Hand-over note, visit to a builder of welding equipment

The customer sells from a catalogue to small fabrication shops that can't find welders. It wants its own six-axis MIG/MAG welding robot arm, floor-standing, complete with wire feeder, torch and laser seam tracker. It expects to sell 400 a year.

**What it must do**
- Payload 8 kg at the tool flange; reach 1818 mm from the waist axis to the wrist centre.
- Repeatability ±0.1 mm.
- Swing 300° about its foot.
- At least 130°/s on the three large axes and 280°/s on the three wrist axes.
- Carry the wire feeder (252 x 120 x 200 mm) on the arm. Its seat takes 100 N, and the hoses behind it pull with another 100 N.

**What it must fit**
- The customer's pedestal: flat top, 460 mm square, four M12 threads on a 240 mm square.
- Tool flange to ISO 9409-1-40-4-M6.
- Torch hose 30 mm thick, with a Euro central connector.
- The customer's cabinet: six 220 V servo outputs up to 2 kW, each with a 5 V encoder port, and 24 V.

**Where it lives**
- Spatter, grinding dust and the odd splash: IP54.
- Shops lift it on to the pedestal with a 250 kg hoist.
- It must keep its position count when the cabinet is off and during routine upkeep.
- If someone is trapped, one person must be able to free a single axis without the cabinet.

**Money and making**
- Works cost of the arm, without cabinet and welding source: €9,000.
- The customer is a machine builder. Tooling for the whole product must stay under €80,000. Its lathes don't hold the tolerance of a bearing seat, so such seats need a second operation.

---

**What the reach does to the joints**

The worst case is the arm stretched out level. The 8 kg then hang 690 + 953 + 102 = 1745 mm from the shoulder and ask 8 × 9.81 × 1.745 = 137 N m of it. The arm's own weight asks far more. I estimate 661 N m in all at the shoulder and 225 N m at the elbow, both to be tested. One more kilogram at the wrist centre costs 16 N m at the shoulder and 9.4 N m at the elbow, so weight matters most at the front.

Repeatability is the other hard number. At 1745 mm, 0.1 mm is 0.2 arc-minute of shoulder angle. Ordinary planetary gearboxes, with several arc-minutes of play, are out. I use cycloidal reducers on the three large axes and strain-wave units on the wrist. Each reducer's own bearings carry the next link; the wrist's pitch axis has one more ball bearing, opposite its reducer.

**Layout**

I choose a plain serial arm: shoulder 175 mm out and 420 mm up, lower arm 690 mm, forearm line 160 mm above the elbow, wrist centre 940 mm on. √(940² + 160²) = 953 mm, so the reach is 175 + 690 + 953 = 1818 mm. A parallel link or balancer would relieve the shoulder, but a 2 kW motor already holds the load: 7.7 N m × 121 × 0.8 = 745 N m against 661. The link would add bearings and cost for nothing.

The torch hose could run inside a hollow forearm. It is 30 mm thick, and the forearm's size 25 reducer has a 24 mm hollow. A larger unit would need a larger barrel, more weight in front of the elbow and a dearer wrist. With €9,000 to spend, the hose stays outside, guided by a sleeve beside the flange.

The waist could have a hollow reducer with the cables up the middle and the motor beside it. I put the motor on the axis, so waist and shoulder share motor, reducer, seals and gear: 800 sets a year. The cables pay for it. Eleven leads roll round a central post in the base, in a ring-shaped room about 40 mm wide, and rise into the turret behind the reducer.

**Six drives**

- Waist: I allow 130 kg m² for the stretched arm and rotor, an estimate. Reaching 150°/s in 0.3 s takes 130 × 2.62 / 0.3 = 1135 N m, against a 1900 N m peak.
- Elbow: 2.4 × 126 × 0.8 = 242 N m from the motor, rated at 230. Against 225 that is thin.
- Forearm roll: a belt of 24 to 44 teeth and a 50:1 unit. The reducer's 51 N m is the limit. The payload, 242 mm off the axis with the wrist bent, asks 19 N m. At 360°/s the motor runs at 5500 of its 6000 rpm.
- Wrist pitch: 19 N m carries 8 kg up to 19 / 78.5 = 0.242 m from its axis, which is 140 mm past the flange, less the wrist's own share.
- Flange roll: 8 kg at the torch's 115 mm offset asks 9 N m of 18.

The last two motors could sit behind the elbow and drive through nested shafts. That means two long shafts with bearings through the forearm. I lay two 100 W motors, 95 mm long, across the wrist fork instead, each with a short belt under a side cover. They cost the elbow about 2 × 0.59 × 9.81 × 0.82 = 9.5 N m. One belt turns the pitch reducer. The other turns a cross shaft on the pitch axis, and mitre gears take it to the flange. Pitching therefore also turns the flange drive, and the controller has to cancel that.

**Iron behind, aluminium in front**

Base, turret and lower arm are ductile iron. Their weight costs the elbow nothing, and iron is more than twice as stiff as aluminium in the same section. The lower arm is a box about 112 x 72 mm with 6 mm walls. With its rounded corners it has a section modulus of some 55 cm³, so the shoulder's peak of 1900 N m gives about 35 MPa in bending. From the elbow housing on, everything cast is A356; the forearm tube is 80 mm outside and 66 mm inside.

All these are sand castings. Welded boxes would need straightening and stress relief 400 times a year, and dies for die casting would eat the tooling budget. Sand castings ask for draft, cores with large openings and machined pads that stand proud. Reducer seats are cut first, and later set-ups locate in them, so that each of the three large motors runs true to its reducer. On the first four axes a pilot centres the reducer's output, and a diamond pin clocks it without fighting the pilot.

Shafts are turned from 42CrMo4. Their bearing journals are ground, since the lathes don't hold that fit; the trunnion's journal and bearing bores need a second operation too. Flat covers, shelf and most brackets are laser-cut, and folded where they need it. Motors, reducers, belts, bearings, seals, connectors, feeder, torch, collision sensor and tracker are bought.

**Foot and pedestal**

M12 screws on the pedestal's 240 mm square would run into the root of the base's rear housing. So a steel plate, 410 mm square, goes on the pedestal first with countersunk screws, and the base is bolted to it on a 300 mm square. The shoulder's peak torque alone pulls 1900 / (2 × 0.3) = 3.2 kN on each of two M16 bolts. The foot has four M12 threads for eye bolts.

**Feeder and hoses**

The feeder stands on insulating feet on a folded shelf over the elbow. With 100 N on it the shelf sees less than 20 MPa. Behind it a 48 x 6.35 mm bar holds a hoop for the hoses. 100 N at 213 mm is 21 N m, about 90 MPa at its row of two screws, in S235.

**Cables, stops and sealing**

Six leads go on to the elbow in a woven sleeve with a 28.4 mm bore, which they fill to 49 %. Five clips leave it free only beside shoulder and elbow. The wrist's two leads pass through the middle of the forearm drive in a plastic guide tube. The tracker's thin cable runs outside and needs slack behind the base.

The waist's cast dog meets a buffer at 166.8°; shoulder and elbow have buffers 3° past their ranges. The base's hatch, the connector box and the wrist's side covers close metal to metal over 2 mm foam in 1.4 mm rebates, and a V-ring closes the gap under the turret.

Two lithium cells in the connector box are to keep the encoders counting, either one holding while the other is changed. So far the model has only their board, without cells or circuit. A socket on the box takes a hand-held 24 V unit that frees one brake at a time.

**Assembly and service**

The turret is built up on the bench with both large drives, lowered on to the base and screwed from below. Then come lower arm, elbow, forearm and wrist, then harness, grease and tools. Each shop anchors the plate to the pedestal before the robot covers its screws. Every joint has a hole on each side for a gauge pin (a forked gauge at the flange), by which its encoder is set again after a motor or belt change.

**Check against the brief**

- Reach: met, 1818 mm.
- Payload: the shoulder holds at rest on the estimate, 661 of 745 N m; for the elbow, 225 of 230 N m, it isn't shown. The elbow has only 2 % in hand, and a full 8 kg must keep its centre close to the flange. Before release the weights in front of it must be summed from the model and any excess taken off there, as its reducer is rated at only 245 N m. Both joints are then to be tested.
- Repeatability: to be tested.
- Swing: met, 330° against 300°.
- Speed: met by motor speed, 150, 150 and 160°/s against 130, then 360, 320 and 360°/s against 280. The motors need 3025 of 3500 rpm, 3360 of 4500 and at most 5500 of 6000. The forearm's crossed-roller bearing is the weak spot. I estimate 115 N m on it at rest, of about 258 allowed, so the controller must limit shoulder and elbow acceleration with a full load.
- Feeder seat and hose pull: met for a steady 100 N each, under 20 MPa in the shelf, about 90 MPa in the bar and about 120 MPa in the hoop when it is pulled sideways. All three are of S235, which yields at 235 MPa. But the hoses tug at every move: fatigue at the bar's holes and the hoop's bends has still to be worked out, and the piece made thicker if it falls short.
- Pedestal, flange, hose, connector and cabinet: met, by a 410 mm plate on the 460 mm top with four M12 on 240 mm; four M6 on a 40 mm circle; a 36 mm sleeve bore for the 30 mm hose; a Euro socket on the feeder; and six 220 V motors up to 2 kW with 5 V encoders, the rest on 24 V.
- IP54: to be tested.
- Hoist: missed, though the weight fits, on a budget of 189 kg; a tenth more would still be 208 kg. The eye bolts are in the foot, below the centre of mass, and hung by them alone the robot could tip over, so it mustn't be lifted like that. It needs a lifting frame, at most 250 − 208 = 42 kg with its slings, that lets the hook take hold above the centre of mass. The arm's pose for lifting, the frame's shape round it and its strength have still to be worked out, and how steadily it all hangs is then to be tested. The model doesn't have this frame.
- Position count: to be tested. The board has places for two cells, but its circuit and their life are still to be proved.
- Freeing one axis: to be tested. The hand-held unit for the socket is supplied with the arm. A freed shoulder or elbow sinks under its own weight unless it is held, and one person can't do that by hand. So a round sling for 1 t comes with the unit; the model has neither yet. Choked round the forearm tube, 450 mm in front of the elbow, it lets the shop's hoist, kept within reach of the robot, take the link's weight first. With the arm stretched out level that is 661 / (0.69 + 0.45) = 580 N for the shoulder and 225 / 0.45 = 500 N for the elbow, or 59 and 51 kg on the hook. Whether one person can manage hoist and unit in every pose is to be tested.
- Cost and tooling: not costed. Quotes must be summed against €9,000 an arm and €80,000 of tooling before release. The outside hose, the shared drives and the sand castings serve them.

One more price of the outside hose: with the flange at its zero, the hose sleeve meets the fork at 117° of upward pitch, short of the bare wrist's 120°. The controller must stop the pitch before that, and its limits at other flange angles have still to be worked out.

design.py (build123d, millimetres) builds the pieces and their assembly, and ends with product, the parts list, where each made piece names the folder of its shop programs. Its other words: bodies: what moves as one, the first standing still; joins: how the copies of a body hold; joints: a tree, each at 0 in the pose drawn; couples: gears, screws, belts and cables; cables: drawn only; order: each copy with the way it comes from, and how far; show: about six seconds of the product at work; stands: false if it is held, hung or bolted down; mounted: what a wall, door or bench holds; yearly: how many are made in a year; spec: the ratings, loads, sizes and flows of such a product; drives: what moves each axis; tools: tool points with their payload. Part 1 of 6:

FILE: design.py
"""Six-axis arc-welding robot, 8 kg payload and 1818 mm reach, with wire feeder, torch and seam tracker."""

import math
from bisect import bisect
from functools import cache
from itertools import accumulate
from typing import NamedTuple

from build123d import *


# ---------------------------------------------------------------- axes and pose
PLATE_T = 12.7
J2_OUT, J2_UP = 175, 420  # shoulder from the waist axis and from the foot
ARM_L = 690  # shoulder to elbow
J4_UP, FOREARM_L = 160, 940  # forearm line over the elbow, and on to the wrist centre
FLANGE_U = 102  # wrist centre to the tool flange
LEAN, DROOP, TOOL_TILT = 16, 6.5, 20  # lower arm leaning back, forearm below level, tool off plumb
J1_SWING, J2_BACK, J2_FORWARD, J3_UP, J3_DOWN = 165, 90, 155, 190, 70
OVERRUN = 3  # shoulder and elbow meet their buffers so many degrees past their range

# ---------------------------------------------------------------- shop standards
DRAFT, LUG_DRAFT = 1.2, 2
LEAD_IN = 0.5
EDGE = 0.5  # machined edges that a hand meets are broken so much
FIT = 0.03  # a pilot's clearance, taken off the spigot
PRESS, RING_PRESS, RING_SLIDE = 0.02, 0.008, 0.01  # interference of dowels and of a bearing's inner ring (k5); play of its outer ring (H7)
LAND = 0.2  # width of a diamond pin's two lands, as a share of its diameter; with its head FIT under size, it takes up 0.075 either way along its x
SHANK_OVER = 0.02  # a diamond pin's shank is ground so much over size, since nothing but its press fit holds it
GRIP = 0.4  # a clip, gland or grommet is so much smaller than its cable
SPOT_FACE = 2
GASKET_T, GASKET_SEAT, GASKET_PLAY = 2, 1.4, 0.2  # closed-cell EPDM foam in a rebate: its cover closes metal to metal and squeezes it by 30 %
WASHER_M5, WASHER_M6 = (5.3, 10, 1), (6.4, 12, 1.6)  # ISO 7089
SEAL_WASHER = {5: (5.7, 9, 1), 6: (6.7, 10, 1)}  # bonded seals under the input gears' screws keep the grease from the keyway and the motor
PITCH = {3: 0.5, 4: 0.7, 5: 0.8, 6: 1, 8: 1.25, 10: 1, 12: 1.75, 16: 2, 20: 1.5}  # M10 x 1 for the grease plugs, M20 x 1.5 for the box's fittings and the waist's buffer
CLEAR = {3: 3.4, 4: 4.5, 5: 5.5, 6: 6.6, 8: 9, 12: 13.5, 16: 18}
HEAD = {3: 5.5, 4: 7, 5: 8.5, 6: 10, 8: 13, 12: 18, 16: 24}
THIN, SHEET, STOUT, THICK, LID_T, BAR_T = 1.52, 1.9, 2.66, 3.04, 4.76, 6.35  # stock gauges
FLOAT = 0.3  # end play of a bearing that only steadies its shaft
PLUG_M, GLAND_M = 10, 20
ZERO_PIN, WRIST_ZERO_PIN = 6, 4  # the "zero" holes on the two sides of each joint line up for a gauge pin, by which its encoder is set


class Holes(NamedTuple):
    """Like holes in a face whose z points out of the work."""
    face: Plane
    spots: list
    d: float
    depth: float
    kind: str = "drill"  # drill, tap or ream
    blind: bool = False
    sink: tuple = ()  # counterbore: diameter, depth
    cone: float = 0  # 90 degree countersink: diameter


class Buffer(NamedTuple):
    d: float
    high: float
    stud: int
    stud_l: float


class Bore(NamedTuple):
    """A stepped round seat in a face whose z points out of the work: (diameter, depth[, lead-in]) from the mouth inward."""
    face: Plane
    steps: list


class Lead(NamedTuple):
    """A lead of the harness and its place in the near (-1) or far (1) bundle round J1: so far out from the axis, and across, away from the other bundle."""
    d: float
    side: int
    out: float
    across: float


def ring(circle, count, first=0.0):
    return at_angles(circle, [first + 360 * k / count for k in range(count)])


def at_angles(circle, angles):
    return [(circle / 2 * math.cos(math.radians(a)), circle / 2 * math.sin(math.radians(a))) for a in angles]


def grid(xs, ys):
    return [(x, y) for x in xs for y in ys]


def both(v):
    return -v, v


def facing(origin, normal, x_dir=None):
    return Plane(origin, x_dir=x_dir or ((0, 1, 0) if abs(normal[0]) > 0.9 else (1, 0, 0)), z_dir=normal)


def back(face, depth=0.0):
    """The face that looks the other way, so deep under this one."""
    return Plane(face.origin - face.z_dir * depth, x_dir=face.x_dir, z_dir=-face.z_dir)


def tapped(face, spots, size, depth, blind=True):
    return Holes(face, spots, size, depth, "tap", blind)


def cleared(face, spots, size, depth, sink=(), cone=0):
    return Holes(face, spots, CLEAR[size], depth, sink=sink, cone=cone)


def reamed(face, spots, d, depth, blind=True):
    return Holes(face, spots, d, depth, "ream", blind)


def dowelled(face, spots, d, depth, blind=True):
    """The hole that a dowel is pressed into."""
    return reamed(face, spots, d - PRESS, depth, blind)


def lug_end(angle, r, root, out, way):
    """The end of a stop lug that stands out along y from root, with its draft. The angle runs from +z toward +x; way is 1 if the end looks on that way round."""
    return Plane(Rot(0, angle, 0) * Pos(0, root, r) * Rot(0, 0, way * math.copysign(LUG_DRAFT, out)) * facing((0, out, 0), (way, 0, 0)).location)


def meeting(end, turn, buffer):
    """The face that a lug's end meets, across a buffer, when the lug has turned so far about y."""
    return back(Plane(Rot(0, turn, 0) * end.location), -buffer.high)


X, Y, Z, NX, NY, NZ = (1, 0, 0), (0, 1, 0), (0, 0, 1), (-1, 0, 0), (0, -1, 0), (0, 0, -1)
CENTRE = [(0, 0)]
CUT = Mode.SUBTRACT


class Servo(NamedTuple):
    frame: float
    flange: float
    body: float
    cap_d: float
    cap: float
    pilot: float
    pilot_h: float
    circle: float
    screw: int
    shaft: float
    shaft_l: float
    key: float
    end_screw: int
    socket: float  # where the power socket stands behind the flange

    @property
    def large(self):
        return self.frame > 40


class Cycloid(NamedTuple):
    motor: Servo
    stand: float  # motor face to the case's seat
    pilot: float
    pilot_l: float
    flange: float
    flange_t: float
    nose: float
    circle: float
    screw: int
    out: float
    out_z: float
    out_circle: float
    out_screw: int
    dowel: float
    hub: float  # input gear
    seal: float
    teeth: int
    module: float


SERVO_130 = Servo(130, 12, 168, 84, 44, 110, 5, 145, 8, 22, 55, 6, 6, 98)
SERVO_80 = Servo(80, 8, 88, 76, 62, 70, 3, 90, 6, 19, 35, 6, 5, 60)
SERVO_60 = Servo(60, 7, 72, 56, 63, 50, 3, 70, 5, 14, 30, 5, 5, 45)
SERVO_40 = Servo(40, 5, 73, 38, 22, 30, 2.5, 46, 3, 8, 16, 3, 0, 45)  # short frame: 95 long with brake and encoder
RV_80 = Cycloid(SERVO_130, 75, 160, 23, 189, 24, 45, 174, 8, 136, 51, 110, 12, 10, 40, 58, 14, 1.5)
RV_25 = Cycloid(SERVO_80, 87, 113, 20, 133, 20, 37, 123, 5, 94, 42, 72, 8, 6, 30, 47, 12, 1.25)
CASE_SCREWS, OUTPUT_SCREWS, SEAL_W, ORING_CORD, OUTPUT_SEAL_H = 12, 8, 8, 2, 6
MOTOR_SEAL, CROSS_SEAL = (18, 30, 7), (8, 16, 7)  # lip seals of the J4 motor and of the wrist's cross shaft: shaft, outside, width
J1_BUFFER, J2_BUFFER, J3_BUFFER = Buffer(36, 25, 20, 28), Buffer(25, 15, 8, 12), Buffer(18, 10, 6, 10)
RATIO_J1, RATIO_J2, RATIO_J3, RATIO_J4, RATIO_WRIST = 121, 121, 126, 50, 80

# strain-wave unit size 25 with hollow shaft; z from its seat toward the output
H25_FLANGE, H25_FLANGE_T, H25_CIRCLE, H25_PILOT, H25_PILOT_L, H25_BODY, H25_NOSE = 110, 12, 101, 86, 10, 92, 38
H25_OUT, H25_OUT_Z, H25_OUT_CIRCLE, H25_SHAFT, H25_HOLLOW, H25_TAIL = 80, 46, 62, 38, 24, 30
# strain-wave unit size 17, flat, with input shaft
H17_FLANGE, H17_FLANGE_T, H17_PILOT, H17_PILOT_L, H17_BODY, H17_NOSE = 72, 4, 50, 2, 60, 17
H17_OUT, H17_BOSS, H17_OUT_Z, H17_TAIL = 44, 28, 20, 16
H17_CASE_SPOTS = at_angles(66, [a + b for a in (0, 180) for b in (-45, -15, 15, 45)])
H17_OUT_SPOTS, H17_PIN_SPOTS, H17_PIN = ring(17, 6), ring(21, 3, 30), 3
B696, B698, B6906 = (6, 15, 5, 8.9), (8, 19, 6, 11.5), (30, 47, 9, 35.5)  # bore, outside, width, inner ring's shoulder
WRIST_SHAFT, WRIST_KEY, WRIST_KEY_L, KEY_SUNK = 8, 3, 6, 1.8  # parallel keys 3 x 3, as the 8 shafts of the 40 frame servos have them
KEY_TOP = WRIST_SHAFT / 2 - KEY_SUNK + WRIST_KEY
SHAFT_R, SEAT_698 = WRIST_SHAFT / 2 - 0.005, (B698[1] + RING_SLIDE) / 2  # radii of the fits
TOP_JOURNAL, JOURNAL, WIDE_JOURNAL = ((size[0] + RING_PRESS) / 2 for size in (B696, B698, B6906))


def case_spots(unit):
    return ring(unit.circle, CASE_SCREWS, 15)


def output_spots(unit):
    return ring(unit.out_circle, OUTPUT_SCREWS, 22.5)


def dowel_spot(unit):
    return [(unit.out_circle / 2, 0)]


def motor_spots(motor):
    return ring(motor.circle, 4 if motor.large else 2, 45)


def motor_seat(face, unit):
    """Pilot of the motor, seat of the lip seal and the way for the input gear."""
    deep = unit.motor.pilot_h + 1
    return Bore(face, [(unit.motor.pilot, deep, LEAD_IN), (unit.seal, deep + SEAL_W + 1, LEAD_IN), (unit.hub + 6, GEAR_WALL + 3)])


def output_holes(face, unit, web, spot_face=()):
    return cleared(face, output_spots(unit), unit.out_screw, web, sink=spot_face)


GEAR_WALL = 22  # between a motor and its grease room

# ---------------------------------------------------------------- adapter plate and base (z from the foot)
PLATE_W, PLATE_R, ANCHOR_GRID = 410, 20, 240
FOOT, FOOT_T, FOOT_WAIST, FOOT_BOLT = 180, 22, 146, 150
BASE_H, DRUM_R, DRUM_WALL = 230, 131.5, 9
TAIL_X, TAIL_Y, TAIL_H = 178, 95, 170
FRONT_X, FRONT_Y, FRONT_H = 134, 50, 200
TURRET_Z = BASE_H + 2
J1_SINK = 20  # the J1 case's seat above the turret's underside
J1_OUTPUT_Z = TURRET_Z + J1_SINK - RV_80.out_z
POST_R, POST_WEB, OUTPUT_PILOT = 78, 22, 4  # the post that carries the J1 output
FOOT_SPOTS = grid(both(FOOT_BOLT), both(FOOT_BOLT))
EYE_SPOTS = grid(both(112), both(160))  # threads for four M12 eye bolts, by which the robot is craned
BUSH_D, BUSH_H, BUSH_HEAD, BUSH_SEAT, BUSH_PRESS = 26, 20, 40, 5.3, 0.05  # the bushes locate the foot and take its bolts; their flat heads bear on the plate from below
BUSH_OUTLINE = [(0, BUSH_H), (BUSH_D / 2 - 1, BUSH_H), (BUSH_D / 2 - 0.1, BUSH_H - 0.9), (BUSH_D / 2 - 0.1, PLATE_T), ((BUSH_D + BUSH_PRESS) / 2, PLATE_T - 1), ((BUSH_D + BUSH_PRESS) / 2, BUSH_SEAT),
                (BUSH_HEAD / 2, BUSH_SEAT), (BUSH_HEAD / 2, 0.3), (0, 0.3)]
BUSH_THREAD = tapped(facing((0, 0, BUSH_H), Z), CENTRE, 16, BUSH_H - BUSH_OUTLINE[-1][1], False)
PLATE_HOLES = [Holes(facing((0, 0, 0), NZ), FOOT_SPOTS, BUSH_D, PLATE_T, "ream", sink=(BUSH_HEAD + 1, BUSH_SEAT)),
               cleared(facing((0, 0, PLATE_T), Z), grid(both(ANCHOR_GRID / 2), both(ANCHOR_GRID / 2)), 12, PLATE_T, cone=26.9)]
DRAIN_Z, DRAIN_D, DRAIN_RIB = 168, 8, 18  # the J1 grease leaves through a rib under the post's web, behind the hatch
BASE_DRAIN = facing((-POST_R - 2, 0, DRAIN_Z), NX)
BOX_L, BOX_W, BOX_H, BOX_WALL, BOX_Z = 80, 184, 140, 7, 96
REBATE_W, SEAT_PAD = 3.5, 1.5  # the gaskets' rebates in box and base; the machined seats of box and hatch stand proud of the casting
BOX_SPOTS, LID_SPOTS = (grid(both(BOX_W / 2 - inset), both(BOX_H / 2 - 10)) for inset in (24, 10))
BOX_SIDES = [Plane(Rot(0, 0, turn) * Pos(BOX_W / 2, 0, 0) * Rot(0, -DRAFT, 0) * facing((0, 0, BOX_L / 2), X).location) for turn in (180, 0)]  # near and far
TAIL_LAND, TRUNK_PLATE_W, TRUNK_PLATE_H, TRUNK_PLATE_Y = 78, 166, 54, -23  # the plate across the base's window holds the harness in a slit grommet
TRUNK_PLATE_SPOTS = grid(both(TAIL_LAND), [TRUNK_PLATE_Y])
ENTRY_W, ENTRY_H, ENTRY_LIP, ENTRY_DEEP, ENTRY_Y = 68, 42, 2, 10, 18  # that grommet, and the middle of each bundle in it
# Each lead runs in one length from its crimp contacts in the lid to its plug, and is changed by itself
HARNESS = {"J1 power": Lead(8, -1, -4, -8), "J2 power": Lead(8, -1, 4, -2), "J1 encoder": Lead(6, -1, -6, 2), "J2 encoder": Lead(6, -1, 1, 7), "turret earth": Lead(3, -1, -7, 9),
           "wrist power": Lead(11, 1, 3, -13), "J3 power": Lead(9, 1, -4, -3), "wrist encoders": Lead(9, 1, 4, 4), "feeder": Lead(8, 1, -6, 9), "J3 encoder": Lead(6, 1, 2, 14), "arm earth": Lead(3, 1, 7, -4)}
TRACKER_CABLE, WRIST_LEAD = 8, 7
CONDUIT_D, GREY_D = 30, 21.2  # the arm's woven sleeve, bore 28.4, and the corrugated conduit NW 17 to J2, bore 16.5: their leads fill 49 % and 37 %
# A V-ring VL 250 on a step of the drum closes the gap under the turret; its lip runs on a machined face
V_RING_SEAT, V_RING_STEP, V_RING_FITTED, V_RING_OUT = 245, 4, 8, 6.5
BASE_EARTH, TURRET_EARTH, ELBOW_EARTH = (-TAIL_LAND, 32), (19, -28), (-28, 28)  # earth screws; their seats are masked from the paint
LUG_T, TOOTHED_T, SMALL_TOOTHED_T = 0.8, 0.6, 0.5
BASE_TAIL = facing((TAIL_X, 0, BOX_Z), X)
BASE_FRONT = facing((-FRONT_X, 0, 122), NX, NY)
HATCH_W, HATCH_H = 96, 140
HATCH_WINDOW = (60, 110, 12)  # width, height, corner radius
HATCH_SPOTS = grid(both(40), both(56))
TAIL_WINDOW_H, STOP_BOSS_W = 104, 46
J1_STOP = facing((158, 0, TAIL_H + 14), Z)
AT_J1_ZERO, J1_ZERO_Z = Rot(0, 0, -30), 221
BASE_POST = facing((0, 0, J1_OUTPUT_Z + OUTPUT_PILOT), Z)
BASE_BORE = Bore(BASE_POST, [(RV_80.out, OUTPUT_PILOT, LEAD_IN)])
BASE_HOLES = {
    "foot": cleared(facing((0, 0, FOOT_T), Z), FOOT_SPOTS, 16, FOOT_T), "bush": Holes(facing((0, 0, 0), NZ), FOOT_SPOTS, BUSH_D, 8, blind=True),
    "output": output_holes(facing((0, 0, J1_OUTPUT_Z - POST_WEB), NZ), RV_80, POST_WEB, (20, SPOT_FACE)),
    "dowel": dowelled(BASE_POST.offset(-OUTPUT_PILOT), dowel_spot(RV_80), RV_80.dowel, 11),
    "well": Holes(BASE_POST.offset(-OUTPUT_PILOT), CENTRE, DRAIN_D, J1_OUTPUT_Z - DRAIN_Z + 2, blind=True),
    "drain way": Holes(BASE_DRAIN, CENTRE, DRAIN_D, POST_R + 2, blind=True), "drain": tapped(BASE_DRAIN, CENTRE, PLUG_M, 12),
    "stop": tapped(J1_STOP, CENTRE, J1_BUFFER.stud, J1_STOP.origin.Z - BOX_Z - TAIL_WINDOW_H / 2, False),
    "eye bolt": tapped(facing((0, 0, FOOT_T), Z), EYE_SPOTS, 12, FOOT_T, False),
    "zero": reamed(Plane(AT_J1_ZERO * facing((DRUM_R - 4, 0, J1_ZERO_Z), X).location), CENTRE, ZERO_PIN, 5),
    "box": tapped(BASE_TAIL, BOX_SPOTS, 5, 12), "earth": tapped(BASE_TAIL, [BASE_EARTH], 5, 10), "trunk plate": tapped(BASE_TAIL, TRUNK_PLATE_SPOTS, 5, 10),
    "hatch": tapped(BASE_FRONT, HATCH_SPOTS, 5, 9),
}
SOCKET_Y, SOCKET_W, SOCKET_H = 54, 34, 66  # cut-out for a size 10 B industrial connector
SOCKET_SPOTS = grid(both(16), both(41.5))
SOCKET_SEAL_T = 1.75  # the housing's flange seal, squeezed by 20 % in its groove
CODING_X, CODING_Y = 11, 26  # each socket's coding pin, on the left for power and on the right for signals
BOARD_W, BOARD_H, BOARD_T, BOARD_STAND = 56, 84, 1.6, 12  # encoder battery board
BOARD_SPOTS, BOARD_HOLE, BOARD_R, BOARD_PLUG = grid(both(23), both(37)), 3.2, 2, (0, 30)
CELL_SPOTS, PEG_HOLE = grid(both(9.5), [16]), 2.64  # the plus ends of two AA holders, and the holes for their pegs
PEG_SPOTS = [(x + across, y - along) for x, y in CELL_SPOTS for across, along in ((6, 2.75), (-6, 49.25))]
LID_TOP = facing((0, 0, LID_T), Z)
LID_HOLES = {"box": cleared(LID_TOP, LID_SPOTS, 5, LID_T),
             "socket": tapped(LID_TOP, [(x + y, z) for y in both(SOCKET_Y) for x, z in SOCKET_SPOTS], 4, LID_T, False),
             "stand-off": Holes(LID_TOP, BOARD_SPOTS, 4.2, LID_T)}
TRUNK_PLATE_HOLES = cleared(LID_TOP, TRUNK_PLATE_SPOTS, 5, LID_T)

# ---------------------------------------------------------------- turret (z from its underside)
SHOULDER = (-J2_OUT, J2_UP - TURRET_Z)
RIM_R, RIM_T, TURRET_R, TURRET_H = 158, 7, 112, 100
HUB_R, CUP_R, CUP_Y, CHEEK_Y, CHEEK_WALL = 100, 89, -50, 90, 10
J2_SEAT_Y, MOTOR_PAD = 95, 4
J1_SEAT = facing((0, 0, J1_SINK), NZ)
J2_SEAT = facing((SHOULDER[0], J2_SEAT_Y, SHOULDER[1]), Y, NZ)
J1_MOTOR_FACE, J2_MOTOR_FACE = back(J1_SEAT, RV_80.stand), back(J2_SEAT, RV_80.stand)
GREASE_ROOM_D = 150
DOG_X, DOG_L, DOG_W, DOG_H = -159, 26, 36, 39  # the waist's stop dog, cast under the rim
DOG_ROOT_X, DOG_ROOT_W, DOG_ROOT_T, DOG_LUG_W, DOG_LUG_H = (-169, -132), 90, 12, 50, 22
J1_LUG_R, J1_LUG_W, J1_LUG_H = (142, 157), 18, 17  # the waist's zero lug, under the rim
RIB_X, RIB_TOP = (-42, 58), RIM_T + 11
TURRET_CLIP = Plane(Pos(0, 0, RIB_TOP) * Rot(-DRAFT, 0, 0) * Pos(RIB_X[1], 118) * Rot(0, 0, 160))  # x along the conduit
DUCT_X, DUCT_L, DUCT_W, DUCT_H, DUCT_PAD = 114, 38, 76, 44, 14
DUCT_SPOTS = grid((7, 20), [-DUCT_W / 2 - 11])
HARNESS_SLOT = (92, 122, 33, 52)  # from x, to x, half width, height
RISE_X, RISE_Y = 105, {-1: 19, 1: 13}  # the middle of each bundle where it rises into the turret, 3.5 clear of the base's wall
SEAL_FACE = Bore(facing((0, 0, 0), NZ), [(V_RING_SEAT + 2 * V_RING_OUT + 5, BASE_H - V_RING_STEP + V_RING_FITTED - TURRET_Z)])
# The lug on the arm's hub runs from buffer to buffer, at the two ends of a rib on the turret's cheek: (radii, angles, y of root and top)
SHOULDER_LUG, J2_STOP_R, J2_STOP_Y = ((96, 130), (-2, 33), (150, 100)), 117, 115
J2_TURNS = (J2_BACK + OVERRUN, 360 - J2_FORWARD - OVERRUN)
SHOULDER_RIB = ((105, 132), (SHOULDER_LUG[1][1] + J2_TURNS[0], SHOULDER_LUG[1][0] + J2_TURNS[1]), (CHEEK_Y - CHEEK_WALL, 131))
J2_STOPS = [meeting(lug_end(angle, J2_STOP_R, SHOULDER_LUG[2][0], J2_STOP_Y - SHOULDER_LUG[2][0], way), turn, J2_BUFFER) for angle, way, turn in zip(SHOULDER_LUG[1][::-1], (1, -1), J2_TURNS)]
AT_SHOULDER = Pos(SHOULDER[0], 0, SHOULDER[1])
ZERO_PAD_Y, J2_ZERO = (52, CHEEK_Y - 2), (9, 107)
TURRET_BORES = {
    "J1": Bore(facing((0, 0, 0), NZ), [(RV_80.flange + 2, J1_SINK), (RV_80.pilot, J1_SINK + RV_80.pilot_l + 2, LEAD_IN)]),
    "J2": Bore(J2_SEAT, [(RV_80.pilot, RV_80.pilot_l + 2, LEAD_IN)]),
    "J1 motor": motor_seat(J1_MOTOR_FACE, RV_80), "J2 motor": motor_seat(J2_MOTOR_FACE, RV_80)}
TURRET_HOLES = {
    "J1 case": tapped(J1_SEAT, case_spots(RV_80), 8, 19), "J2 case": tapped(J2_SEAT, case_spots(RV_80), 8, 19),
    "J1 motor": tapped(J1_MOTOR_FACE, motor_spots(SERVO_130), 8, 15), "J2 motor": tapped(J2_MOTOR_FACE, motor_spots(SERVO_130), 8, 15),
    "J1 zero": reamed(Plane(AT_J1_ZERO * facing((J1_LUG_R[1], 0, J1_ZERO_Z - TURRET_Z), X).location), CENTRE, ZERO_PIN, J1_LUG_R[1] - J1_LUG_R[0], False),
    "J2 zero": reamed(facing((SHOULDER[0] + J2_ZERO[0], ZERO_PAD_Y[1], SHOULDER[1] + J2_ZERO[1]), Y), CENTRE, ZERO_PIN, ZERO_PAD_Y[1] - ZERO_PAD_Y[0], False),
    "clip": tapped(TURRET_CLIP, CENTRE, 5, 8),
    "duct": tapped(facing((DUCT_X, 0, DUCT_PAD), Z), DUCT_SPOTS, 5, 7),
    "earth": tapped(facing((DUCT_X, 0, DUCT_PAD), Z), [TURRET_EARTH], 5, 10),
    "J1 grease": tapped(facing((0, TURRET_R, 60), Y), CENTRE, PLUG_M, TURRET_R - GREASE_ROOM_D / 2 + 2, False),
    "J2 grease": tapped(Plane(Pos(SHOULDER[0], 56, SHOULDER[1]) * Rot(0, 25, 0) * Pos(0, 0, HUB_R - 1)), CENTRE, PLUG_M, HUB_R - GREASE_ROOM_D / 2 + 2, False),
    **{f"{name} buffer": tapped(Plane(AT_SHOULDER * seat.location), CENTRE, J2_BUFFER.stud, J2_BUFFER.stud_l + 3) for name, seat in zip(("rear", "front"), J2_STOPS)},
}

# ---------------------------------------------------------------- lower arm (z from the shoulder to the elbow)
ARM_FAR, ARM_MID, ARM_WALL = 216, 178, 6
ARM_HUB_R, ARM_HUB_END_R, ARM_HUB_KNEE, ARM_TOP_R, ARM_WEB = 102, 85, 142, 83, 22
J3_SEAT_Y, ELBOW_FAR = 62, 100
# along the arm; front and rear edge; near and far face; fullness; parting
ARM_ROWS = [(20, -80, 74, 132, 212, 6, ARM_MID), (90, -62, 82, 135, 212, 6, ARM_MID), (145, -47, 88, 137, 212, 6, ARM_MID), (205, -33, 90, 139, 212, 6, ARM_MID),
            (265, -24, 91, 140, 212, 6, ARM_MID), (335, -21, 91, 140, 212, 6, ARM_MID), (410, -24, 88, 139, 212, 6, ARM_MID), (490, -33, 83, 135, 212, 6, ARM_MID),
            (555, -45, 77, 130, 212, 6, ARM_MID), (615, -59, 72, 125, 212, 6, ARM_MID), (680, -72, 68, 122, 212, 6, ARM_MID)]
ARM_WINDOWS, ARM_WINDOW_W, ARM_WINDOW_L = [(29, 215), (24, 500)], 44, 130  # harness ways
ARM_SKIN_Y, ARM_BOSS_Y, ARM_BOSS_D = ARM_ROWS[0][4], ARM_FAR - 1, 18
ARM_CLIPS = [Plane(Pos(x, ARM_BOSS_Y, z) * Rot(0, lean, 0) * facing((0, 0, 0), Y, Z).location) for x, z, lean in ((42, 122, 8), (26, 590, -18))]  # x along the conduit
ARM_EARTH = facing((-12, ARM_BOSS_Y, 160), Y)
# The lug under the elbow carries a buffer at each end: (radii, angles, y of root and top)
ELBOW_STOP, J3_STOP_R, J3_STOP_Y = ((88, 110), (160, 195), (140, 103)), 99, 112.5
J3_STOPS = [lug_end(angle, J3_STOP_R, ELBOW_STOP[2][0], J3_STOP_Y - ELBOW_STOP[2][0], way) for angle, way in zip(ELBOW_STOP[1][::-1], (1, -1))]
AT_ELBOW, J3_ZERO_R = Pos(0, 0, ARM_L), 75
ARM_J2 = facing((0, J2_SEAT_Y, 0), Y)
ARM_J3 = facing((0, J3_SEAT_Y, ARM_L), Y)
ARM_SKIRT = facing((0, J2_SEAT_Y + 1, 0), NY)
ARM_TOP = facing((0, ELBOW_FAR + 1, ARM_L), NY)
ARM_FAR_J2, ARM_FAR_J3 = facing((0, ARM_FAR, 0), Y), facing((0, ARM_FAR, ARM_L), Y)
HUB_ROOM, HUB_COVER = 136, 160
HUB_SPOTS = ring(HUB_COVER - 11, 4, 45)
ARM_RIMS = [(ARM_SKIRT, ARM_HUB_R), (ARM_FAR_J2, ARM_HUB_END_R), *((face, ARM_TOP_R - abs(face.origin.Y - ARM_MID) * math.tan(math.radians(DRAFT))) for face in (ARM_TOP, ARM_FAR_J3))]
ARM_BORES = {"J2": Bore(ARM_SKIRT, [(RV_80.flange + 3, RV_80.out_z - 1 - OUTPUT_PILOT), (RV_80.out, RV_80.out_z - 1, LEAD_IN)]),
             "J3": Bore(ARM_TOP, [(RV_25.out, J3_SEAT_Y + RV_25.out_z - ELBOW_FAR - 1, LEAD_IN)])}
ARM_HOLES = {
    "J2": output_holes(ARM_J2.offset(RV_80.out_z + ARM_WEB), RV_80, ARM_WEB, (20, SPOT_FACE)),
    "J3": output_holes(ARM_J3.offset(RV_25.out_z + ARM_WEB), RV_25, ARM_WEB, (15, SPOT_FACE)),
    "J2 dowel": dowelled(back(ARM_J2, -RV_80.out_z), dowel_spot(RV_80), RV_80.dowel, 11),
    "J3 dowel": dowelled(back(ARM_J3, -RV_25.out_z), dowel_spot(RV_25), RV_25.dowel, 9),
    "J2 drain": tapped(back(ARM_J2, -RV_80.out_z), CENTRE, PLUG_M, ARM_WEB, False),
    "J3 drain": tapped(back(ARM_J3, -RV_25.out_z), CENTRE, PLUG_M, ARM_WEB, False),
    "J2 cover": tapped(ARM_FAR_J2, HUB_SPOTS, 4, 9), "J3 cover": tapped(ARM_FAR_J3, HUB_SPOTS, 4, 9),
    "J2 zero": reamed(facing((0, SHOULDER_LUG[2][1], 0), NY), [J2_ZERO], ZERO_PIN, 10), "J3 zero": reamed(ARM_TOP, [(J3_ZERO_R, 0)], ZERO_PIN, 8),
    **{name: tapped(face, CENTRE, 5, ARM_BOSS_Y - ARM_SKIN_Y + ARM_WALL + 3, False) for name, face in zip(("lower clip", "upper clip", "earth"), (*ARM_CLIPS, ARM_EARTH))},
    **{f"{name} buffer": tapped(Plane(AT_ELBOW * seat.location), CENTRE, J3_BUFFER.stud, J3_BUFFER.stud_l + 2) for name, seat in zip(("front", "rear"), J3_STOPS)},
}

# ---------------------------------------------------------------- elbow (origin on J3, x to the rear along the forearm)
DISC_R, DISC_NEAR = 84.5, 35
J3_SEAT = facing((0, J3_SEAT_Y, 0), Y, Z)
J3_MOTOR_FACE = back(J3_SEAT, RV_25.stand)
J3_PAD, J3_ROOM_D = 88, 66
CASE_REAR, CASE_FRONT, CASE_Y, CASE_BOTTOM, CASE_TOP, CASE_WALL = -64, -110, 78, 70, 263, 15
BARREL_FRONT, BARREL_R, J4_SEAT_X = -215, 72, -185
SADDLE_Z, SADDLE_Y, SADDLE_X = 286, 30, (-160, -70)
# J4 is driven through a dry belt HTD 305-5M-9; the small pulley passes the motor plate's opening, the large one the reducer's pilot bore
J4_PITCH, J4_TEETH, J4_CENTRES, J4_BELT_W, J4_BELT_T, J4_TAKE_UP = 5, (24, 44), 65.6, 9, 1.7, 2
SMALL_PULLEY_D, LARGE_PULLEY_D = (J4_PITCH * count / math.pi - 1.14 for count in J4_TEETH)
J4_MOTOR_ANGLE = 233
J4_MOTOR_SPOT = at_angles(2 * J4_CENTRES, [J4_MOTOR_ANGLE])[0]
J4_PLATE_T = 15.88
CASE_FACE = facing((CASE_REAR, 0, J4_UP), X)
J4_SEAT = facing((J4_SEAT_X, 0, J4_UP), NX)
CASE_OUTLINE = [(-CASE_Y, CASE_BOTTOM - J4_UP, 14), (8, CASE_BOTTOM - J4_UP, 10), (30, -60, 10), (CASE_Y, -60, 10),
                (CASE_Y, CASE_TOP - J4_UP, CASE_Y - 1), (-CASE_Y, CASE_TOP - J4_UP, CASE_Y - 1)]
J4_PLATE_OUTLINE = [(2 - CASE_Y, CASE_BOTTOM - J4_UP + 2, 12), (7, CASE_BOTTOM - J4_UP + 2, 8), (29, -58, 12), (CASE_Y - 2, -58, 8),
                    (CASE_Y - 2, CASE_TOP - J4_UP - 2, CASE_Y - 3), (2 - CASE_Y, CASE_TOP - J4_UP - 2, CASE_Y - 3)]
CASE_SPOTS = [(-70.5, 0), (70.5, 0), (-46, 78), (46, 78), (68, -51), (1, -81)]
CASE_DOWELS = [(-70.5, 20), (70.5, -20)]
SADDLE_SPOTS = grid((-145, -86), both(17))
CLIP_FACE = facing((-80, -CASE_Y, 150), NY, (0.84, 0, -0.54))  # x along the conduit
BARREL_CLIP = facing((-170, 0, J4_UP + BARREL_R + 1.5), Z, NY)
LUG_W, LUG_R, J4_ZERO_R, ZERO_LUG_T = 30, 92, 83, 11  # zero lugs under J4
# The rib that meets the arm's two buffers stands out from the disc toward the arm
J3_TURNS = (J3_DOWN + OVERRUN, 360 - J3_UP - OVERRUN)
ELBOW_RIB = ((86, 112), (ELBOW_STOP[1][1] + J3_TURNS[0], ELBOW_STOP[1][0] + J3_TURNS[1]), (CASE_Y - 8, 122))
ELBOW_RIB_ENDS = [meeting(seat, turn, J3_BUFFER) for seat, turn in zip(J3_STOPS, J3_TURNS)]
ELBOW_BORES = {
    "J3": Bore(facing((0, ELBOW_FAR, 0), Y), [(RV_25.flange + 2, ELBOW_FAR - J3_SEAT_Y), (RV_25.pilot, ELBOW_FAR - J3_SEAT_Y + RV_25.pilot_l + 2, LEAD_IN)]),
    "J3 motor": motor_seat(J3_MOTOR_FACE, RV_25),
    "J4": Bore(facing((BARREL_FRONT, 0, J4_UP), NX), [(H25_FLANGE + 2, J4_SEAT_X - BARREL_FRONT), (H25_PILOT, J4_SEAT_X - BARREL_FRONT + 20, LEAD_IN)])}
ELBOW_HOLES = {
    "J3 case": tapped(J3_SEAT, case_spots(RV_25), 5, 12), "J3 motor": tapped(J3_MOTOR_FACE, motor_spots(SERVO_80), 6, 14),
    "J4 case": tapped(J4_SEAT, ring(H25_CIRCLE, CASE_SCREWS, 15), 4, 10),
    "plate": tapped(CASE_FACE, CASE_SPOTS, 5, 11), "dowel": dowelled(CASE_FACE, CASE_DOWELS, 4, 9),
    "shelf": tapped(facing((0, 0, SADDLE_Z), Z), SADDLE_SPOTS, 6, 15),
    "clip": tapped(CLIP_FACE, CENTRE, 5, 8), "barrel clip": tapped(BARREL_CLIP, CENTRE, 5, 8),
    "J3 zero": reamed(ELBOW_BORES["J3"].face, [(J3_ZERO_R, 0)], ZERO_PIN, ELBOW_FAR - DISC_NEAR, False),
    "J4 zero": reamed(facing((BARREL_FRONT, 0, J4_UP - J4_ZERO_R), NX), CENTRE, ZERO_PIN, ZERO_LUG_T, False),
    "J3 grease": tapped(facing((J3_PAD / 2 + 1, 14, 0), X), CENTRE, PLUG_M, (J3_PAD - J3_ROOM_D) / 2 + 3, False),
}
# J4 motor plate: x is the elbow's y, y points up from the J4 axis, z to the rear
J4_PLATE_TOP = facing((0, 0, J4_PLATE_T), Z)
GUIDE_D, GUIDE_BORE, GUIDE_COLLAR, GUIDE_COLLAR_T, GUIDE_L = 22, 18, 44, 4, 192  # guards the wrist leads
GUIDE_SPOTS, GUIDE_WEB = grid(both(18), [0]), J4_PLATE_T - B6906[2] - 2
RIGGER_Y, RIGGER_W = -6, 48
RIGGER_SPOTS = grid((RIGGER_Y - 14, RIGGER_Y + 14), [76])
PLUG_BRACKET_SPOTS = grid([-44], (14, 50))
# The J4 motor stands on a slide, whose slots let it be drawn away from the axis to tighten the belt; about the motor's axis
SLIDE_SPOTS = [(-20, 39), (4, 39), (39, 14), (39, -10)]
SLIDE_OUTLINE = [(-31, -31, 6), (31, -31, 6), (31, -19, 3), (47, -19, 5), (47, 23, 5), (31, 23, 2), (31, 31, 5), (13, 31, 3), (13, 47, 5), (-31, 47, 5)]
J4_PLATE_BORES = [Bore(facing((0, 0, 0), NZ), [(B6906[1], B6906[2] + FLOAT, LEAD_IN), (B6906[1] - 6, J4_PLATE_T - GUIDE_WEB), (GUIDE_D, J4_PLATE_T)]),
                  Bore(facing((*J4_MOTOR_SPOT, 0), NZ), [(SMALL_PULLEY_D + 13, J4_PLATE_T)])]
J4_PLATE_HOLES = {"case": cleared(J4_PLATE_TOP, CASE_SPOTS, 5, J4_PLATE_T), "dowel": reamed(J4_PLATE_TOP, CASE_DOWELS, 4, J4_PLATE_T, False),
                  "slide": tapped(J4_PLATE_TOP, [(x + J4_MOTOR_SPOT[0], y + J4_MOTOR_SPOT[1]) for x, y in SLIDE_SPOTS], 5, 10.5),
                  "guide": tapped(J4_PLATE_TOP, GUIDE_SPOTS, 3, GUIDE_WEB, False), "bracket": tapped(J4_PLATE_TOP, PLUG_BRACKET_SPOTS, 4, 9), "outrigger": tapped(J4_PLATE_TOP, RIGGER_SPOTS, 6, 9.5),
                  "earth": tapped(J4_PLATE_TOP, [ELBOW_EARTH], 5, 10)}
SLIDE_HOLES = tapped(facing((0, 0, BAR_T), Z), motor_spots(SERVO_60), SERVO_60.screw, BAR_T, False)
# turned outlines are (radius, z[, corner radius]); the J4 shaft and its pulley from the case's rear face, forward
J4_TRACK, J4_SHAFT_D, J4_COLLAR_D, J4_COLLAR_T = (2, 14), 35, 54, 6
J4_SHAFT_STOP = CASE_REAR - J4_SEAT_X - H25_TAIL
J4_SHAFT_END, J4_COLLAR_Z = J4_SHAFT_STOP + 18, J4_TRACK[1] + J4_COLLAR_T
J4_SHAFT_OUTLINE = [(H25_HOLLOW / 2, -B6906[2]), (14.5, -B6906[2]), (WIDE_JOURNAL, 0.5 - B6906[2]), (WIDE_JOURNAL, 0), (J4_SHAFT_D / 2 - 0.5, 0), ((J4_SHAFT_D - FIT) / 2, 0.5),
                    ((J4_SHAFT_D - FIT) / 2, J4_TRACK[1]), (J4_COLLAR_D / 2, J4_TRACK[1]), (J4_COLLAR_D / 2, J4_COLLAR_Z), (J4_SHAFT_D / 2, J4_COLLAR_Z, 2), (J4_SHAFT_D / 2, J4_SHAFT_STOP - 12),
                    (25, J4_SHAFT_STOP - 4.5), (25, J4_SHAFT_END - 0.5), (24.5, J4_SHAFT_END), (H25_SHAFT / 2 + 0.5, J4_SHAFT_END), (H25_SHAFT / 2, J4_SHAFT_END - 0.5),
                    (H25_SHAFT / 2, J4_SHAFT_STOP), (H25_HOLLOW / 2, J4_SHAFT_STOP)]
J4_SET_HOLES = [tapped(facing((25 * x, 25 * y, J4_SHAFT_STOP + 9), (x, y, 0)), CENTRE, 5, 7, False) for x, y in ((1, 0), (0, 1))]
J4_COLLAR_HOLES = tapped(facing((0, 0, J4_TRACK[1]), NZ), ring(45, 4, 45), 4, J4_COLLAR_T, False)
LARGE_PULLEY_HOLES = cleared(facing((0, 0, J4_TRACK[0]), NZ), J4_COLLAR_HOLES.spots, 4, J4_TRACK[1] - J4_TRACK[0], sink=(8, 5))
SMALL_PULLEY_SEAT = SERVO_60.shaft_l + 1  # of its end washer, from the motor's face
GUIDE_OUTLINE = [(GUIDE_BORE / 2 + 1, -GUIDE_COLLAR_T), (GUIDE_COLLAR / 2, -GUIDE_COLLAR_T), (GUIDE_COLLAR / 2, 0), (GUIDE_D / 2 - 0.05, 0), (GUIDE_D / 2 - 0.05, 6), (GUIDE_D / 2 - 0.2, 8),
                 (GUIDE_D / 2 - 0.2, GUIDE_L - 0.5), (GUIDE_D / 2 - 0.7, GUIDE_L), (GUIDE_BORE / 2, GUIDE_L), (GUIDE_BORE / 2, 1 - GUIDE_COLLAR_T)]
GUIDE_HOLES = cleared(facing((0, 0, -GUIDE_COLLAR_T), NZ), GUIDE_SPOTS, 3, GUIDE_COLLAR_T)

# ---------------------------------------------------------------- forearm (z forward from the J3 station)
DRUM_Z, DRUM_D, DRUM_BORE, DRUM_WEB = (216, 297), 138, 100, 12
J4_OUTPUT_Z = -J4_SEAT_X + H25_OUT_Z
TUBE_Z, TUBE_D, TUBE_BORE, TUBE_CIRCLE, TUBE_ROOT_T = (297, 597), 80, 66, 120, 9
TUBE_ROOT_R, TUBE_ANGLES = 67.5, [22.5 + 45 * k for k in range(8)]
WRIST_FLANGE_D, WRIST_FLANGE_T, WRIST_CIRCLE, WRIST_PILOT = 113, 10, 97, 76
WRIST_SPIGOT = WRIST_PILOT - 3 * FIT
DRUM_BORES = [Bore(facing((0, 0, DRUM_Z[0]), NZ), [(H25_FLANGE + 4, J4_OUTPUT_Z - DRUM_Z[0] - OUTPUT_PILOT), (H25_OUT, J4_OUTPUT_Z - DRUM_Z[0], LEAD_IN), (40, J4_OUTPUT_Z - DRUM_Z[0] + DRUM_WEB)]),
              Bore(facing((0, 0, DRUM_Z[1]), Z), [(DRUM_BORE, DRUM_Z[1] - J4_OUTPUT_Z - DRUM_WEB, LEAD_IN)])]
DRUM_HOLES = {"output": cleared(facing((0, 0, J4_OUTPUT_Z + DRUM_WEB), Z), ring(H25_OUT_CIRCLE, 8, 22.5), 5, DRUM_WEB),
              "dowel": dowelled(facing((0, 0, J4_OUTPUT_Z + DRUM_WEB), Z), [(H25_OUT_CIRCLE / 2, 0)], 5, DRUM_WEB, False),
              "tube": tapped(facing((0, 0, DRUM_Z[1]), Z), at_angles(TUBE_CIRCLE, TUBE_ANGLES), 6, 17),
              "tube dowel": dowelled(facing((0, 0, DRUM_Z[1]), Z), [(TUBE_CIRCLE / 2, 0)], 5, 9),
              "zero": reamed(facing((-J4_ZERO_R, 0, DRUM_Z[0]), NZ), CENTRE, ZERO_PIN, ZERO_LUG_T, False)}

TUBE_OUTLINE = [(TUBE_BORE / 2 + 10, TUBE_Z[0] - 5), (DRUM_BORE / 2 - 0.5, TUBE_Z[0] - 5), ((DRUM_BORE - FIT) / 2, TUBE_Z[0] - 4.5), ((DRUM_BORE - FIT) / 2, TUBE_Z[0]), (TUBE_ROOT_R, TUBE_Z[0]),
                (TUBE_ROOT_R, TUBE_Z[0] + TUBE_ROOT_T, 5), (TUBE_D / 2, TUBE_Z[0] + 36, 45), (TUBE_D / 2, TUBE_Z[1] - WRIST_FLANGE_T, 2), (WRIST_FLANGE_D / 2, TUBE_Z[1] - WRIST_FLANGE_T),
                (WRIST_FLANGE_D / 2, TUBE_Z[1]), (WRIST_SPIGOT / 2, TUBE_Z[1]), (WRIST_SPIGOT / 2, TUBE_Z[1] + 3.5), (WRIST_PILOT / 2 - 0.5, TUBE_Z[1] + 4),
                (TUBE_BORE / 2 - 2, TUBE_Z[1] + 4), (TUBE_BORE / 2 - 2, TUBE_Z[1] - 20), (TUBE_BORE / 2, TUBE_Z[1] - 40), (TUBE_BORE / 2, TUBE_Z[0] + 30, 20), (TUBE_BORE / 2 + 10, TUBE_Z[0] + 12, 10)]
TUBE_RIMS = [(facing((0, 0, z), normal), r) for z, normal, r in ((TUBE_Z[0], NZ, TUBE_ROOT_R), (TUBE_Z[1] - WRIST_FLANGE_T, NZ, WRIST_FLANGE_D / 2), (TUBE_Z[1], Z, WRIST_FLANGE_D / 2))]
TUBE_POCKET_W, TUBE_POCKET_L, TUBE_POCKET_DEEP, TUBE_POCKET_R, TUBE_SIDE = 16, 20, 14, 2, facing((TUBE_ROOT_R, 0, TUBE_Z[0]), X, Z)
TUBE_HOLES = {"drum": cleared(facing((0, 0, TUBE_Z[0] + TUBE_ROOT_T), Z), at_angles(TUBE_CIRCLE, TUBE_ANGLES), 6, TUBE_ROOT_T),
              "dowel": reamed(facing((0, 0, TUBE_Z[0]), NZ), [(TUBE_CIRCLE / 2, 0)], 5, 6),
              "fork": cleared(facing((0, 0, TUBE_Z[1]), Z), ring(WRIST_CIRCLE, 8, 22.5), 5, WRIST_FLANGE_T),
              "fork dowel": reamed(facing((0, 0, TUBE_Z[1]), Z), [(WRIST_CIRCLE / 2, 0)], 5, WRIST_FLANGE_T, False)}

# ---------------------------------------------------------------- wrist fork (origin at the wrist centre, x to the rear)
FORK_R, FORK_L, FORK_Y, FORK_GAP, FORK_THROAT = 45, 142, 44, 34, 72
FORK_END = FOREARM_L - TUBE_Z[1]
# along x; bottom and top; near and far side; fullness
FORK_ROWS = [(130, -43, 43, -39, 39, 6, 0), (165, -43, 43, -40, 40, 5, 0), (195, -43, 43, -41, 41, 3, 0), (225, -42.5, 42.5, -42.5, 42.5, 2.1, 0), (275, -42.5, 42.5, -42.5, 42.5, 2, 0),
             (295, -44, 44, -44, 44, 2, 0), (310, -50, 50, -50, 50, 2, 0), (322, -56.5, 56.5, -56.5, 56.5, 2, 0), (FORK_END + 6, -56.5, 56.5, -56.5, 56.5, 2, 0)]
J6_MOTOR_X, J5_MOTOR_X = 102, 144  # belts 276-3M and 360-3M
MOTOR_WINDOW, MOTOR_ROOM_Y = (80, 167, 22), 31  # from x, to x, half height
PLUG_NOTCH = (10, 36)  # half width and height of the window's notch round each motor's plug
J5_ZERO = 25  # in the near cheek, under its cover, and closed by a plug
MOUNT_SPOTS = grid(both(8), both(27))
COVER_H, COVER_WALL, COVER_LUG = 21, 3.5, 7
COVER_REBATE, COVER_INSIDE = FORK_R - 1.5, FORK_R - 7.7  # the gasket lies between these radii
COVER_SPOTS, NOTCH_W = [(3.6 - FORK_R, 0), *grid((90, 142), both(FORK_R - 3.6))], 6.35
NOTCHES = [((x - 9 * (not y), 1.22 * y), (x, y)) for x, y in COVER_SPOTS]  # from outside to each screw
FORK_NEAR, FORK_FAR, FORK_REAR = facing((0, -FORK_Y, 0), NY), facing((0, FORK_Y, 0), Y), facing((FORK_END, 0, 0), X, Z)
RETAINER_D, RETAINER_BORE, RETAINER_SPOTS = 64, 42, ring(56, 3, 60)
FORK_BORES = {"idle": Bore(FORK_NEAR, [(B6906[1] + RING_SLIDE, FORK_Y - FORK_GAP, LEAD_IN)]), "J5": Bore(FORK_FAR, [(H17_BODY, FORK_Y - FORK_GAP, LEAD_IN)]),
              "tube": Bore(FORK_REAR, [(WRIST_PILOT, 5, LEAD_IN)])}
FORK_HOLES = {
    "J5 case": tapped(FORK_FAR, H17_CASE_SPOTS, 3, FORK_Y - FORK_GAP, False), "retainer": tapped(FORK_NEAR, RETAINER_SPOTS, 3, FORK_Y - FORK_GAP, False),
    "near cover": tapped(FORK_NEAR, COVER_SPOTS, 3, 6), "far cover": tapped(FORK_FAR, COVER_SPOTS, 3, 6),
    "J6 mount": tapped(FORK_NEAR, [(x + J6_MOTOR_X, z) for x, z in MOUNT_SPOTS], 3, 6), "J5 mount": tapped(FORK_FAR, [(x + J5_MOTOR_X, z) for x, z in MOUNT_SPOTS], 3, 6),
    "tube": tapped(FORK_REAR, ring(WRIST_CIRCLE, 8, 22.5), 5, 12), "dowel": dowelled(FORK_REAR, [(WRIST_CIRCLE / 2, 0)], 5, 7),
    "zero": reamed(FORK_NEAR, [(-J5_ZERO, -J5_ZERO)], WRIST_ZERO_PIN, FORK_Y - FORK_GAP, False),
}
COVER_HOLES = cleared(facing((0, 0, COVER_LUG), Z), COVER_SPOTS, 3, COVER_LUG)
MOUNT_OUTLINE = [(-20.5, -22, 3), (-13, -31.5, 3), (13, -31.5, 3), (20.5, -22, 3), (20.5, 22, 3), (13, 31.5, 3), (-13, 31.5, 3), (-20.5, 22, 3)]
PULLEY_TEETH, PULLEY_D, PULLEY_W, PULLEY_Y, BELT_W, BELT_T = 24, 22.16, 9, FORK_Y + 7, 6, 1.2  # HTD 3M

# ---------------------------------------------------------------- wrist body (origin at the wrist centre, z to the flange)
BODY_R, BODY_Y, BODY_TOP, BODY_END, BODY_BORE = 42, FORK_GAP - 3, -50, 64, 32  # it swings 3 clear of the cheeks, which stay as cast
J5_OUTPUT_Y, J5_WEB, PRESSURE_DISC = FORK_Y - H17_OUT_Z, 6, 27  # a steel disc spreads the load of the J5 screws over the web
TRUNNION_SEAT, TRUNNION_PILOT, TRUNNION_FLANGE, TRUNNION_IN = 26, 28, 46, 20
TRUNNION_SPOTS = ring(39.5, 4, 45)
CAP_D, CAP_SPOTS = 50, ring(38, 3)
MITRE_TEETH, MITRE_L, MITRE_SET, MITRE_PIN, SHIM_T = 20, 20, 16, 3, 0.5  # module 1, cross-pinned; shims set the mesh
# The gears' room is sealed and half filled with semi-fluid grease; its funnel leads the top bearing in
GEAR_ROOM = [(0, -32), (5, -32), (BODY_BORE / 2, -18), (BODY_BORE / 2, BODY_END), (0, BODY_END)]
WRIST_CORD, CAP_RING, TOP_BEARING_Z = 1.5, 16, BODY_TOP + 3
BODY_NOSE, BODY_CROWN = facing((0, 0, BODY_END), Z), facing((0, 0, BODY_TOP), NZ)
BODY_NEAR, BODY_FAR = facing((0, -BODY_Y, 0), NY), facing((0, BODY_Y, 0), Y)
BODY_BORES = {
    "J6": Bore(BODY_NOSE, [(H17_PILOT, H17_PILOT_L + 1, LEAD_IN)]),
    "top": Bore(BODY_CROWN, [(CAP_RING + 2 * WRIST_CORD + 0.4, 0.8 * WRIST_CORD), (B696[1] + RING_SLIDE, 23, 0.3)]),
    "idle": Bore(BODY_NEAR, [(TRUNNION_FLANGE + 1, BODY_Y - TRUNNION_SEAT), (TRUNNION_PILOT, BODY_Y + J5_OUTPUT_Y - J5_WEB, LEAD_IN)]),
    "J5": Bore(BODY_FAR, [(H17_BODY + 2, BODY_Y - J5_OUTPUT_Y - 1.5), (H17_BOSS, BODY_Y - J5_OUTPUT_Y)])}
BODY_HOLES = {"J6 case": tapped(BODY_NOSE, H17_CASE_SPOTS, 3, 8), "cap": tapped(BODY_CROWN, CAP_SPOTS, 3, 7),
              "trunnion": tapped(facing((0, -TRUNNION_SEAT, 0), NY), TRUNNION_SPOTS, 3, 6),
              "J5": cleared(facing((0, J5_OUTPUT_Y, 0), Y), H17_OUT_SPOTS, 4, J5_WEB),
              "J5 pins": dowelled(facing((0, J5_OUTPUT_Y, 0), Y, NX), H17_PIN_SPOTS, H17_PIN, J5_WEB, False),
              "J5 zero": reamed(BODY_NEAR, [(-J5_ZERO, J5_ZERO)], WRIST_ZERO_PIN, 6),
              "J6 zero": reamed(facing((-BODY_R - 1, 0, BODY_END - 6.5), NX), CENTRE, WRIST_ZERO_PIN, 6),  # a forked gauge joins it to the flange's hole
              "grease": tapped(facing((-BODY_R, 0, 0), NX, Z), grid((34, -8), [0]), PLUG_M, BODY_R - BODY_BORE / 2 + 1, False)}
# trunnion and cross shaft: z from the wrist centre toward the near side
IDLE_Z = FORK_Y - B6906[2] - FLOAT
SHIM_Z = (TRUNNION_IN + B698[2], FORK_Y - B698[2] - SHIM_T)
TRUNNION_OUTLINE = [(B698[1] / 2 + 0.3, TRUNNION_IN), (TRUNNION_PILOT / 2 - 0.5, TRUNNION_IN), ((TRUNNION_PILOT - FIT) / 2, TRUNNION_IN + 0.5), ((TRUNNION_PILOT - FIT) / 2, TRUNNION_SEAT),
                    (TRUNNION_FLANGE / 2, TRUNNION_SEAT), (TRUNNION_FLANGE / 2, TRUNNION_SEAT + 3), (16.5, TRUNNION_SEAT + 3), (16.5, IDLE_Z), (WIDE_JOURNAL, IDLE_Z), (WIDE_JOURNAL, FORK_Y - 0.5),
                    (14.5, FORK_Y), (B698[1] / 2 + 0.3, FORK_Y), (SEAT_698, FORK_Y - 0.3), (SEAT_698, SHIM_Z[1]), (CROSS_SEAL[1] / 2 + 0.3, SHIM_Z[1]), (CROSS_SEAL[1] / 2, SHIM_Z[1] - 0.3),
                    (CROSS_SEAL[1] / 2, SHIM_Z[0] + SHIM_T), (SEAT_698, SHIM_Z[0] + SHIM_T), (SEAT_698, TRUNNION_IN + 0.3)]
TRUNNION_GROOVE = (TRUNNION_PILOT / 2 - 0.8 * WRIST_CORD, TRUNNION_IN + 2, 2.15)  # for its O-ring: floor, z, width
TRUNNION_HOLES = cleared(facing((0, 0, TRUNNION_SEAT + 3), Z), TRUNNION_SPOTS, 3, 3)
CROSS_OUTLINE = [(0, 7), (JOURNAL - 0.5, 7), (JOURNAL, 7.5), (JOURNAL, FORK_Y), (5.5, FORK_Y), (5.5, PULLEY_Y), (SHAFT_R, PULLEY_Y), (SHAFT_R, PULLEY_Y + PULLEY_W - 0.5),
                 (SHAFT_R - 0.5, PULLEY_Y + PULLEY_W), (0, PULLEY_Y + PULLEY_W)]
CROSS_KEY_Z = PULLEY_Y + PULLEY_W / 2
MITRE_PIN_HOLE = dowelled(facing((JOURNAL, 0, MITRE_SET), X), CENTRE, MITRE_PIN, 2 * JOURNAL, False)
J6_SEAT = facing((0, 0, BODY_END + H17_FLANGE_T), Z)
J6_TAIL = BODY_END + H17_FLANGE_T - H17_TAIL
H17_KEY_Z = FORK_Y - CROSS_KEY_Z
# The J6 shaft stands on the reducer's shaft through a shim, its head 2 clear of the case; the top bearing floats in its bore
J6_FLOOR, J6_HEAD, J6_KEY_Z = J6_TAIL - SHIM_T, J6_TAIL + 8, J6_SEAT.origin.Z + H17_KEY_Z
J6_KEY_SLOT = (J6_KEY_Z + WRIST_KEY_L / 2, 2 * WRIST_KEY_L + 1)  # middle and length; it is open at the head's end
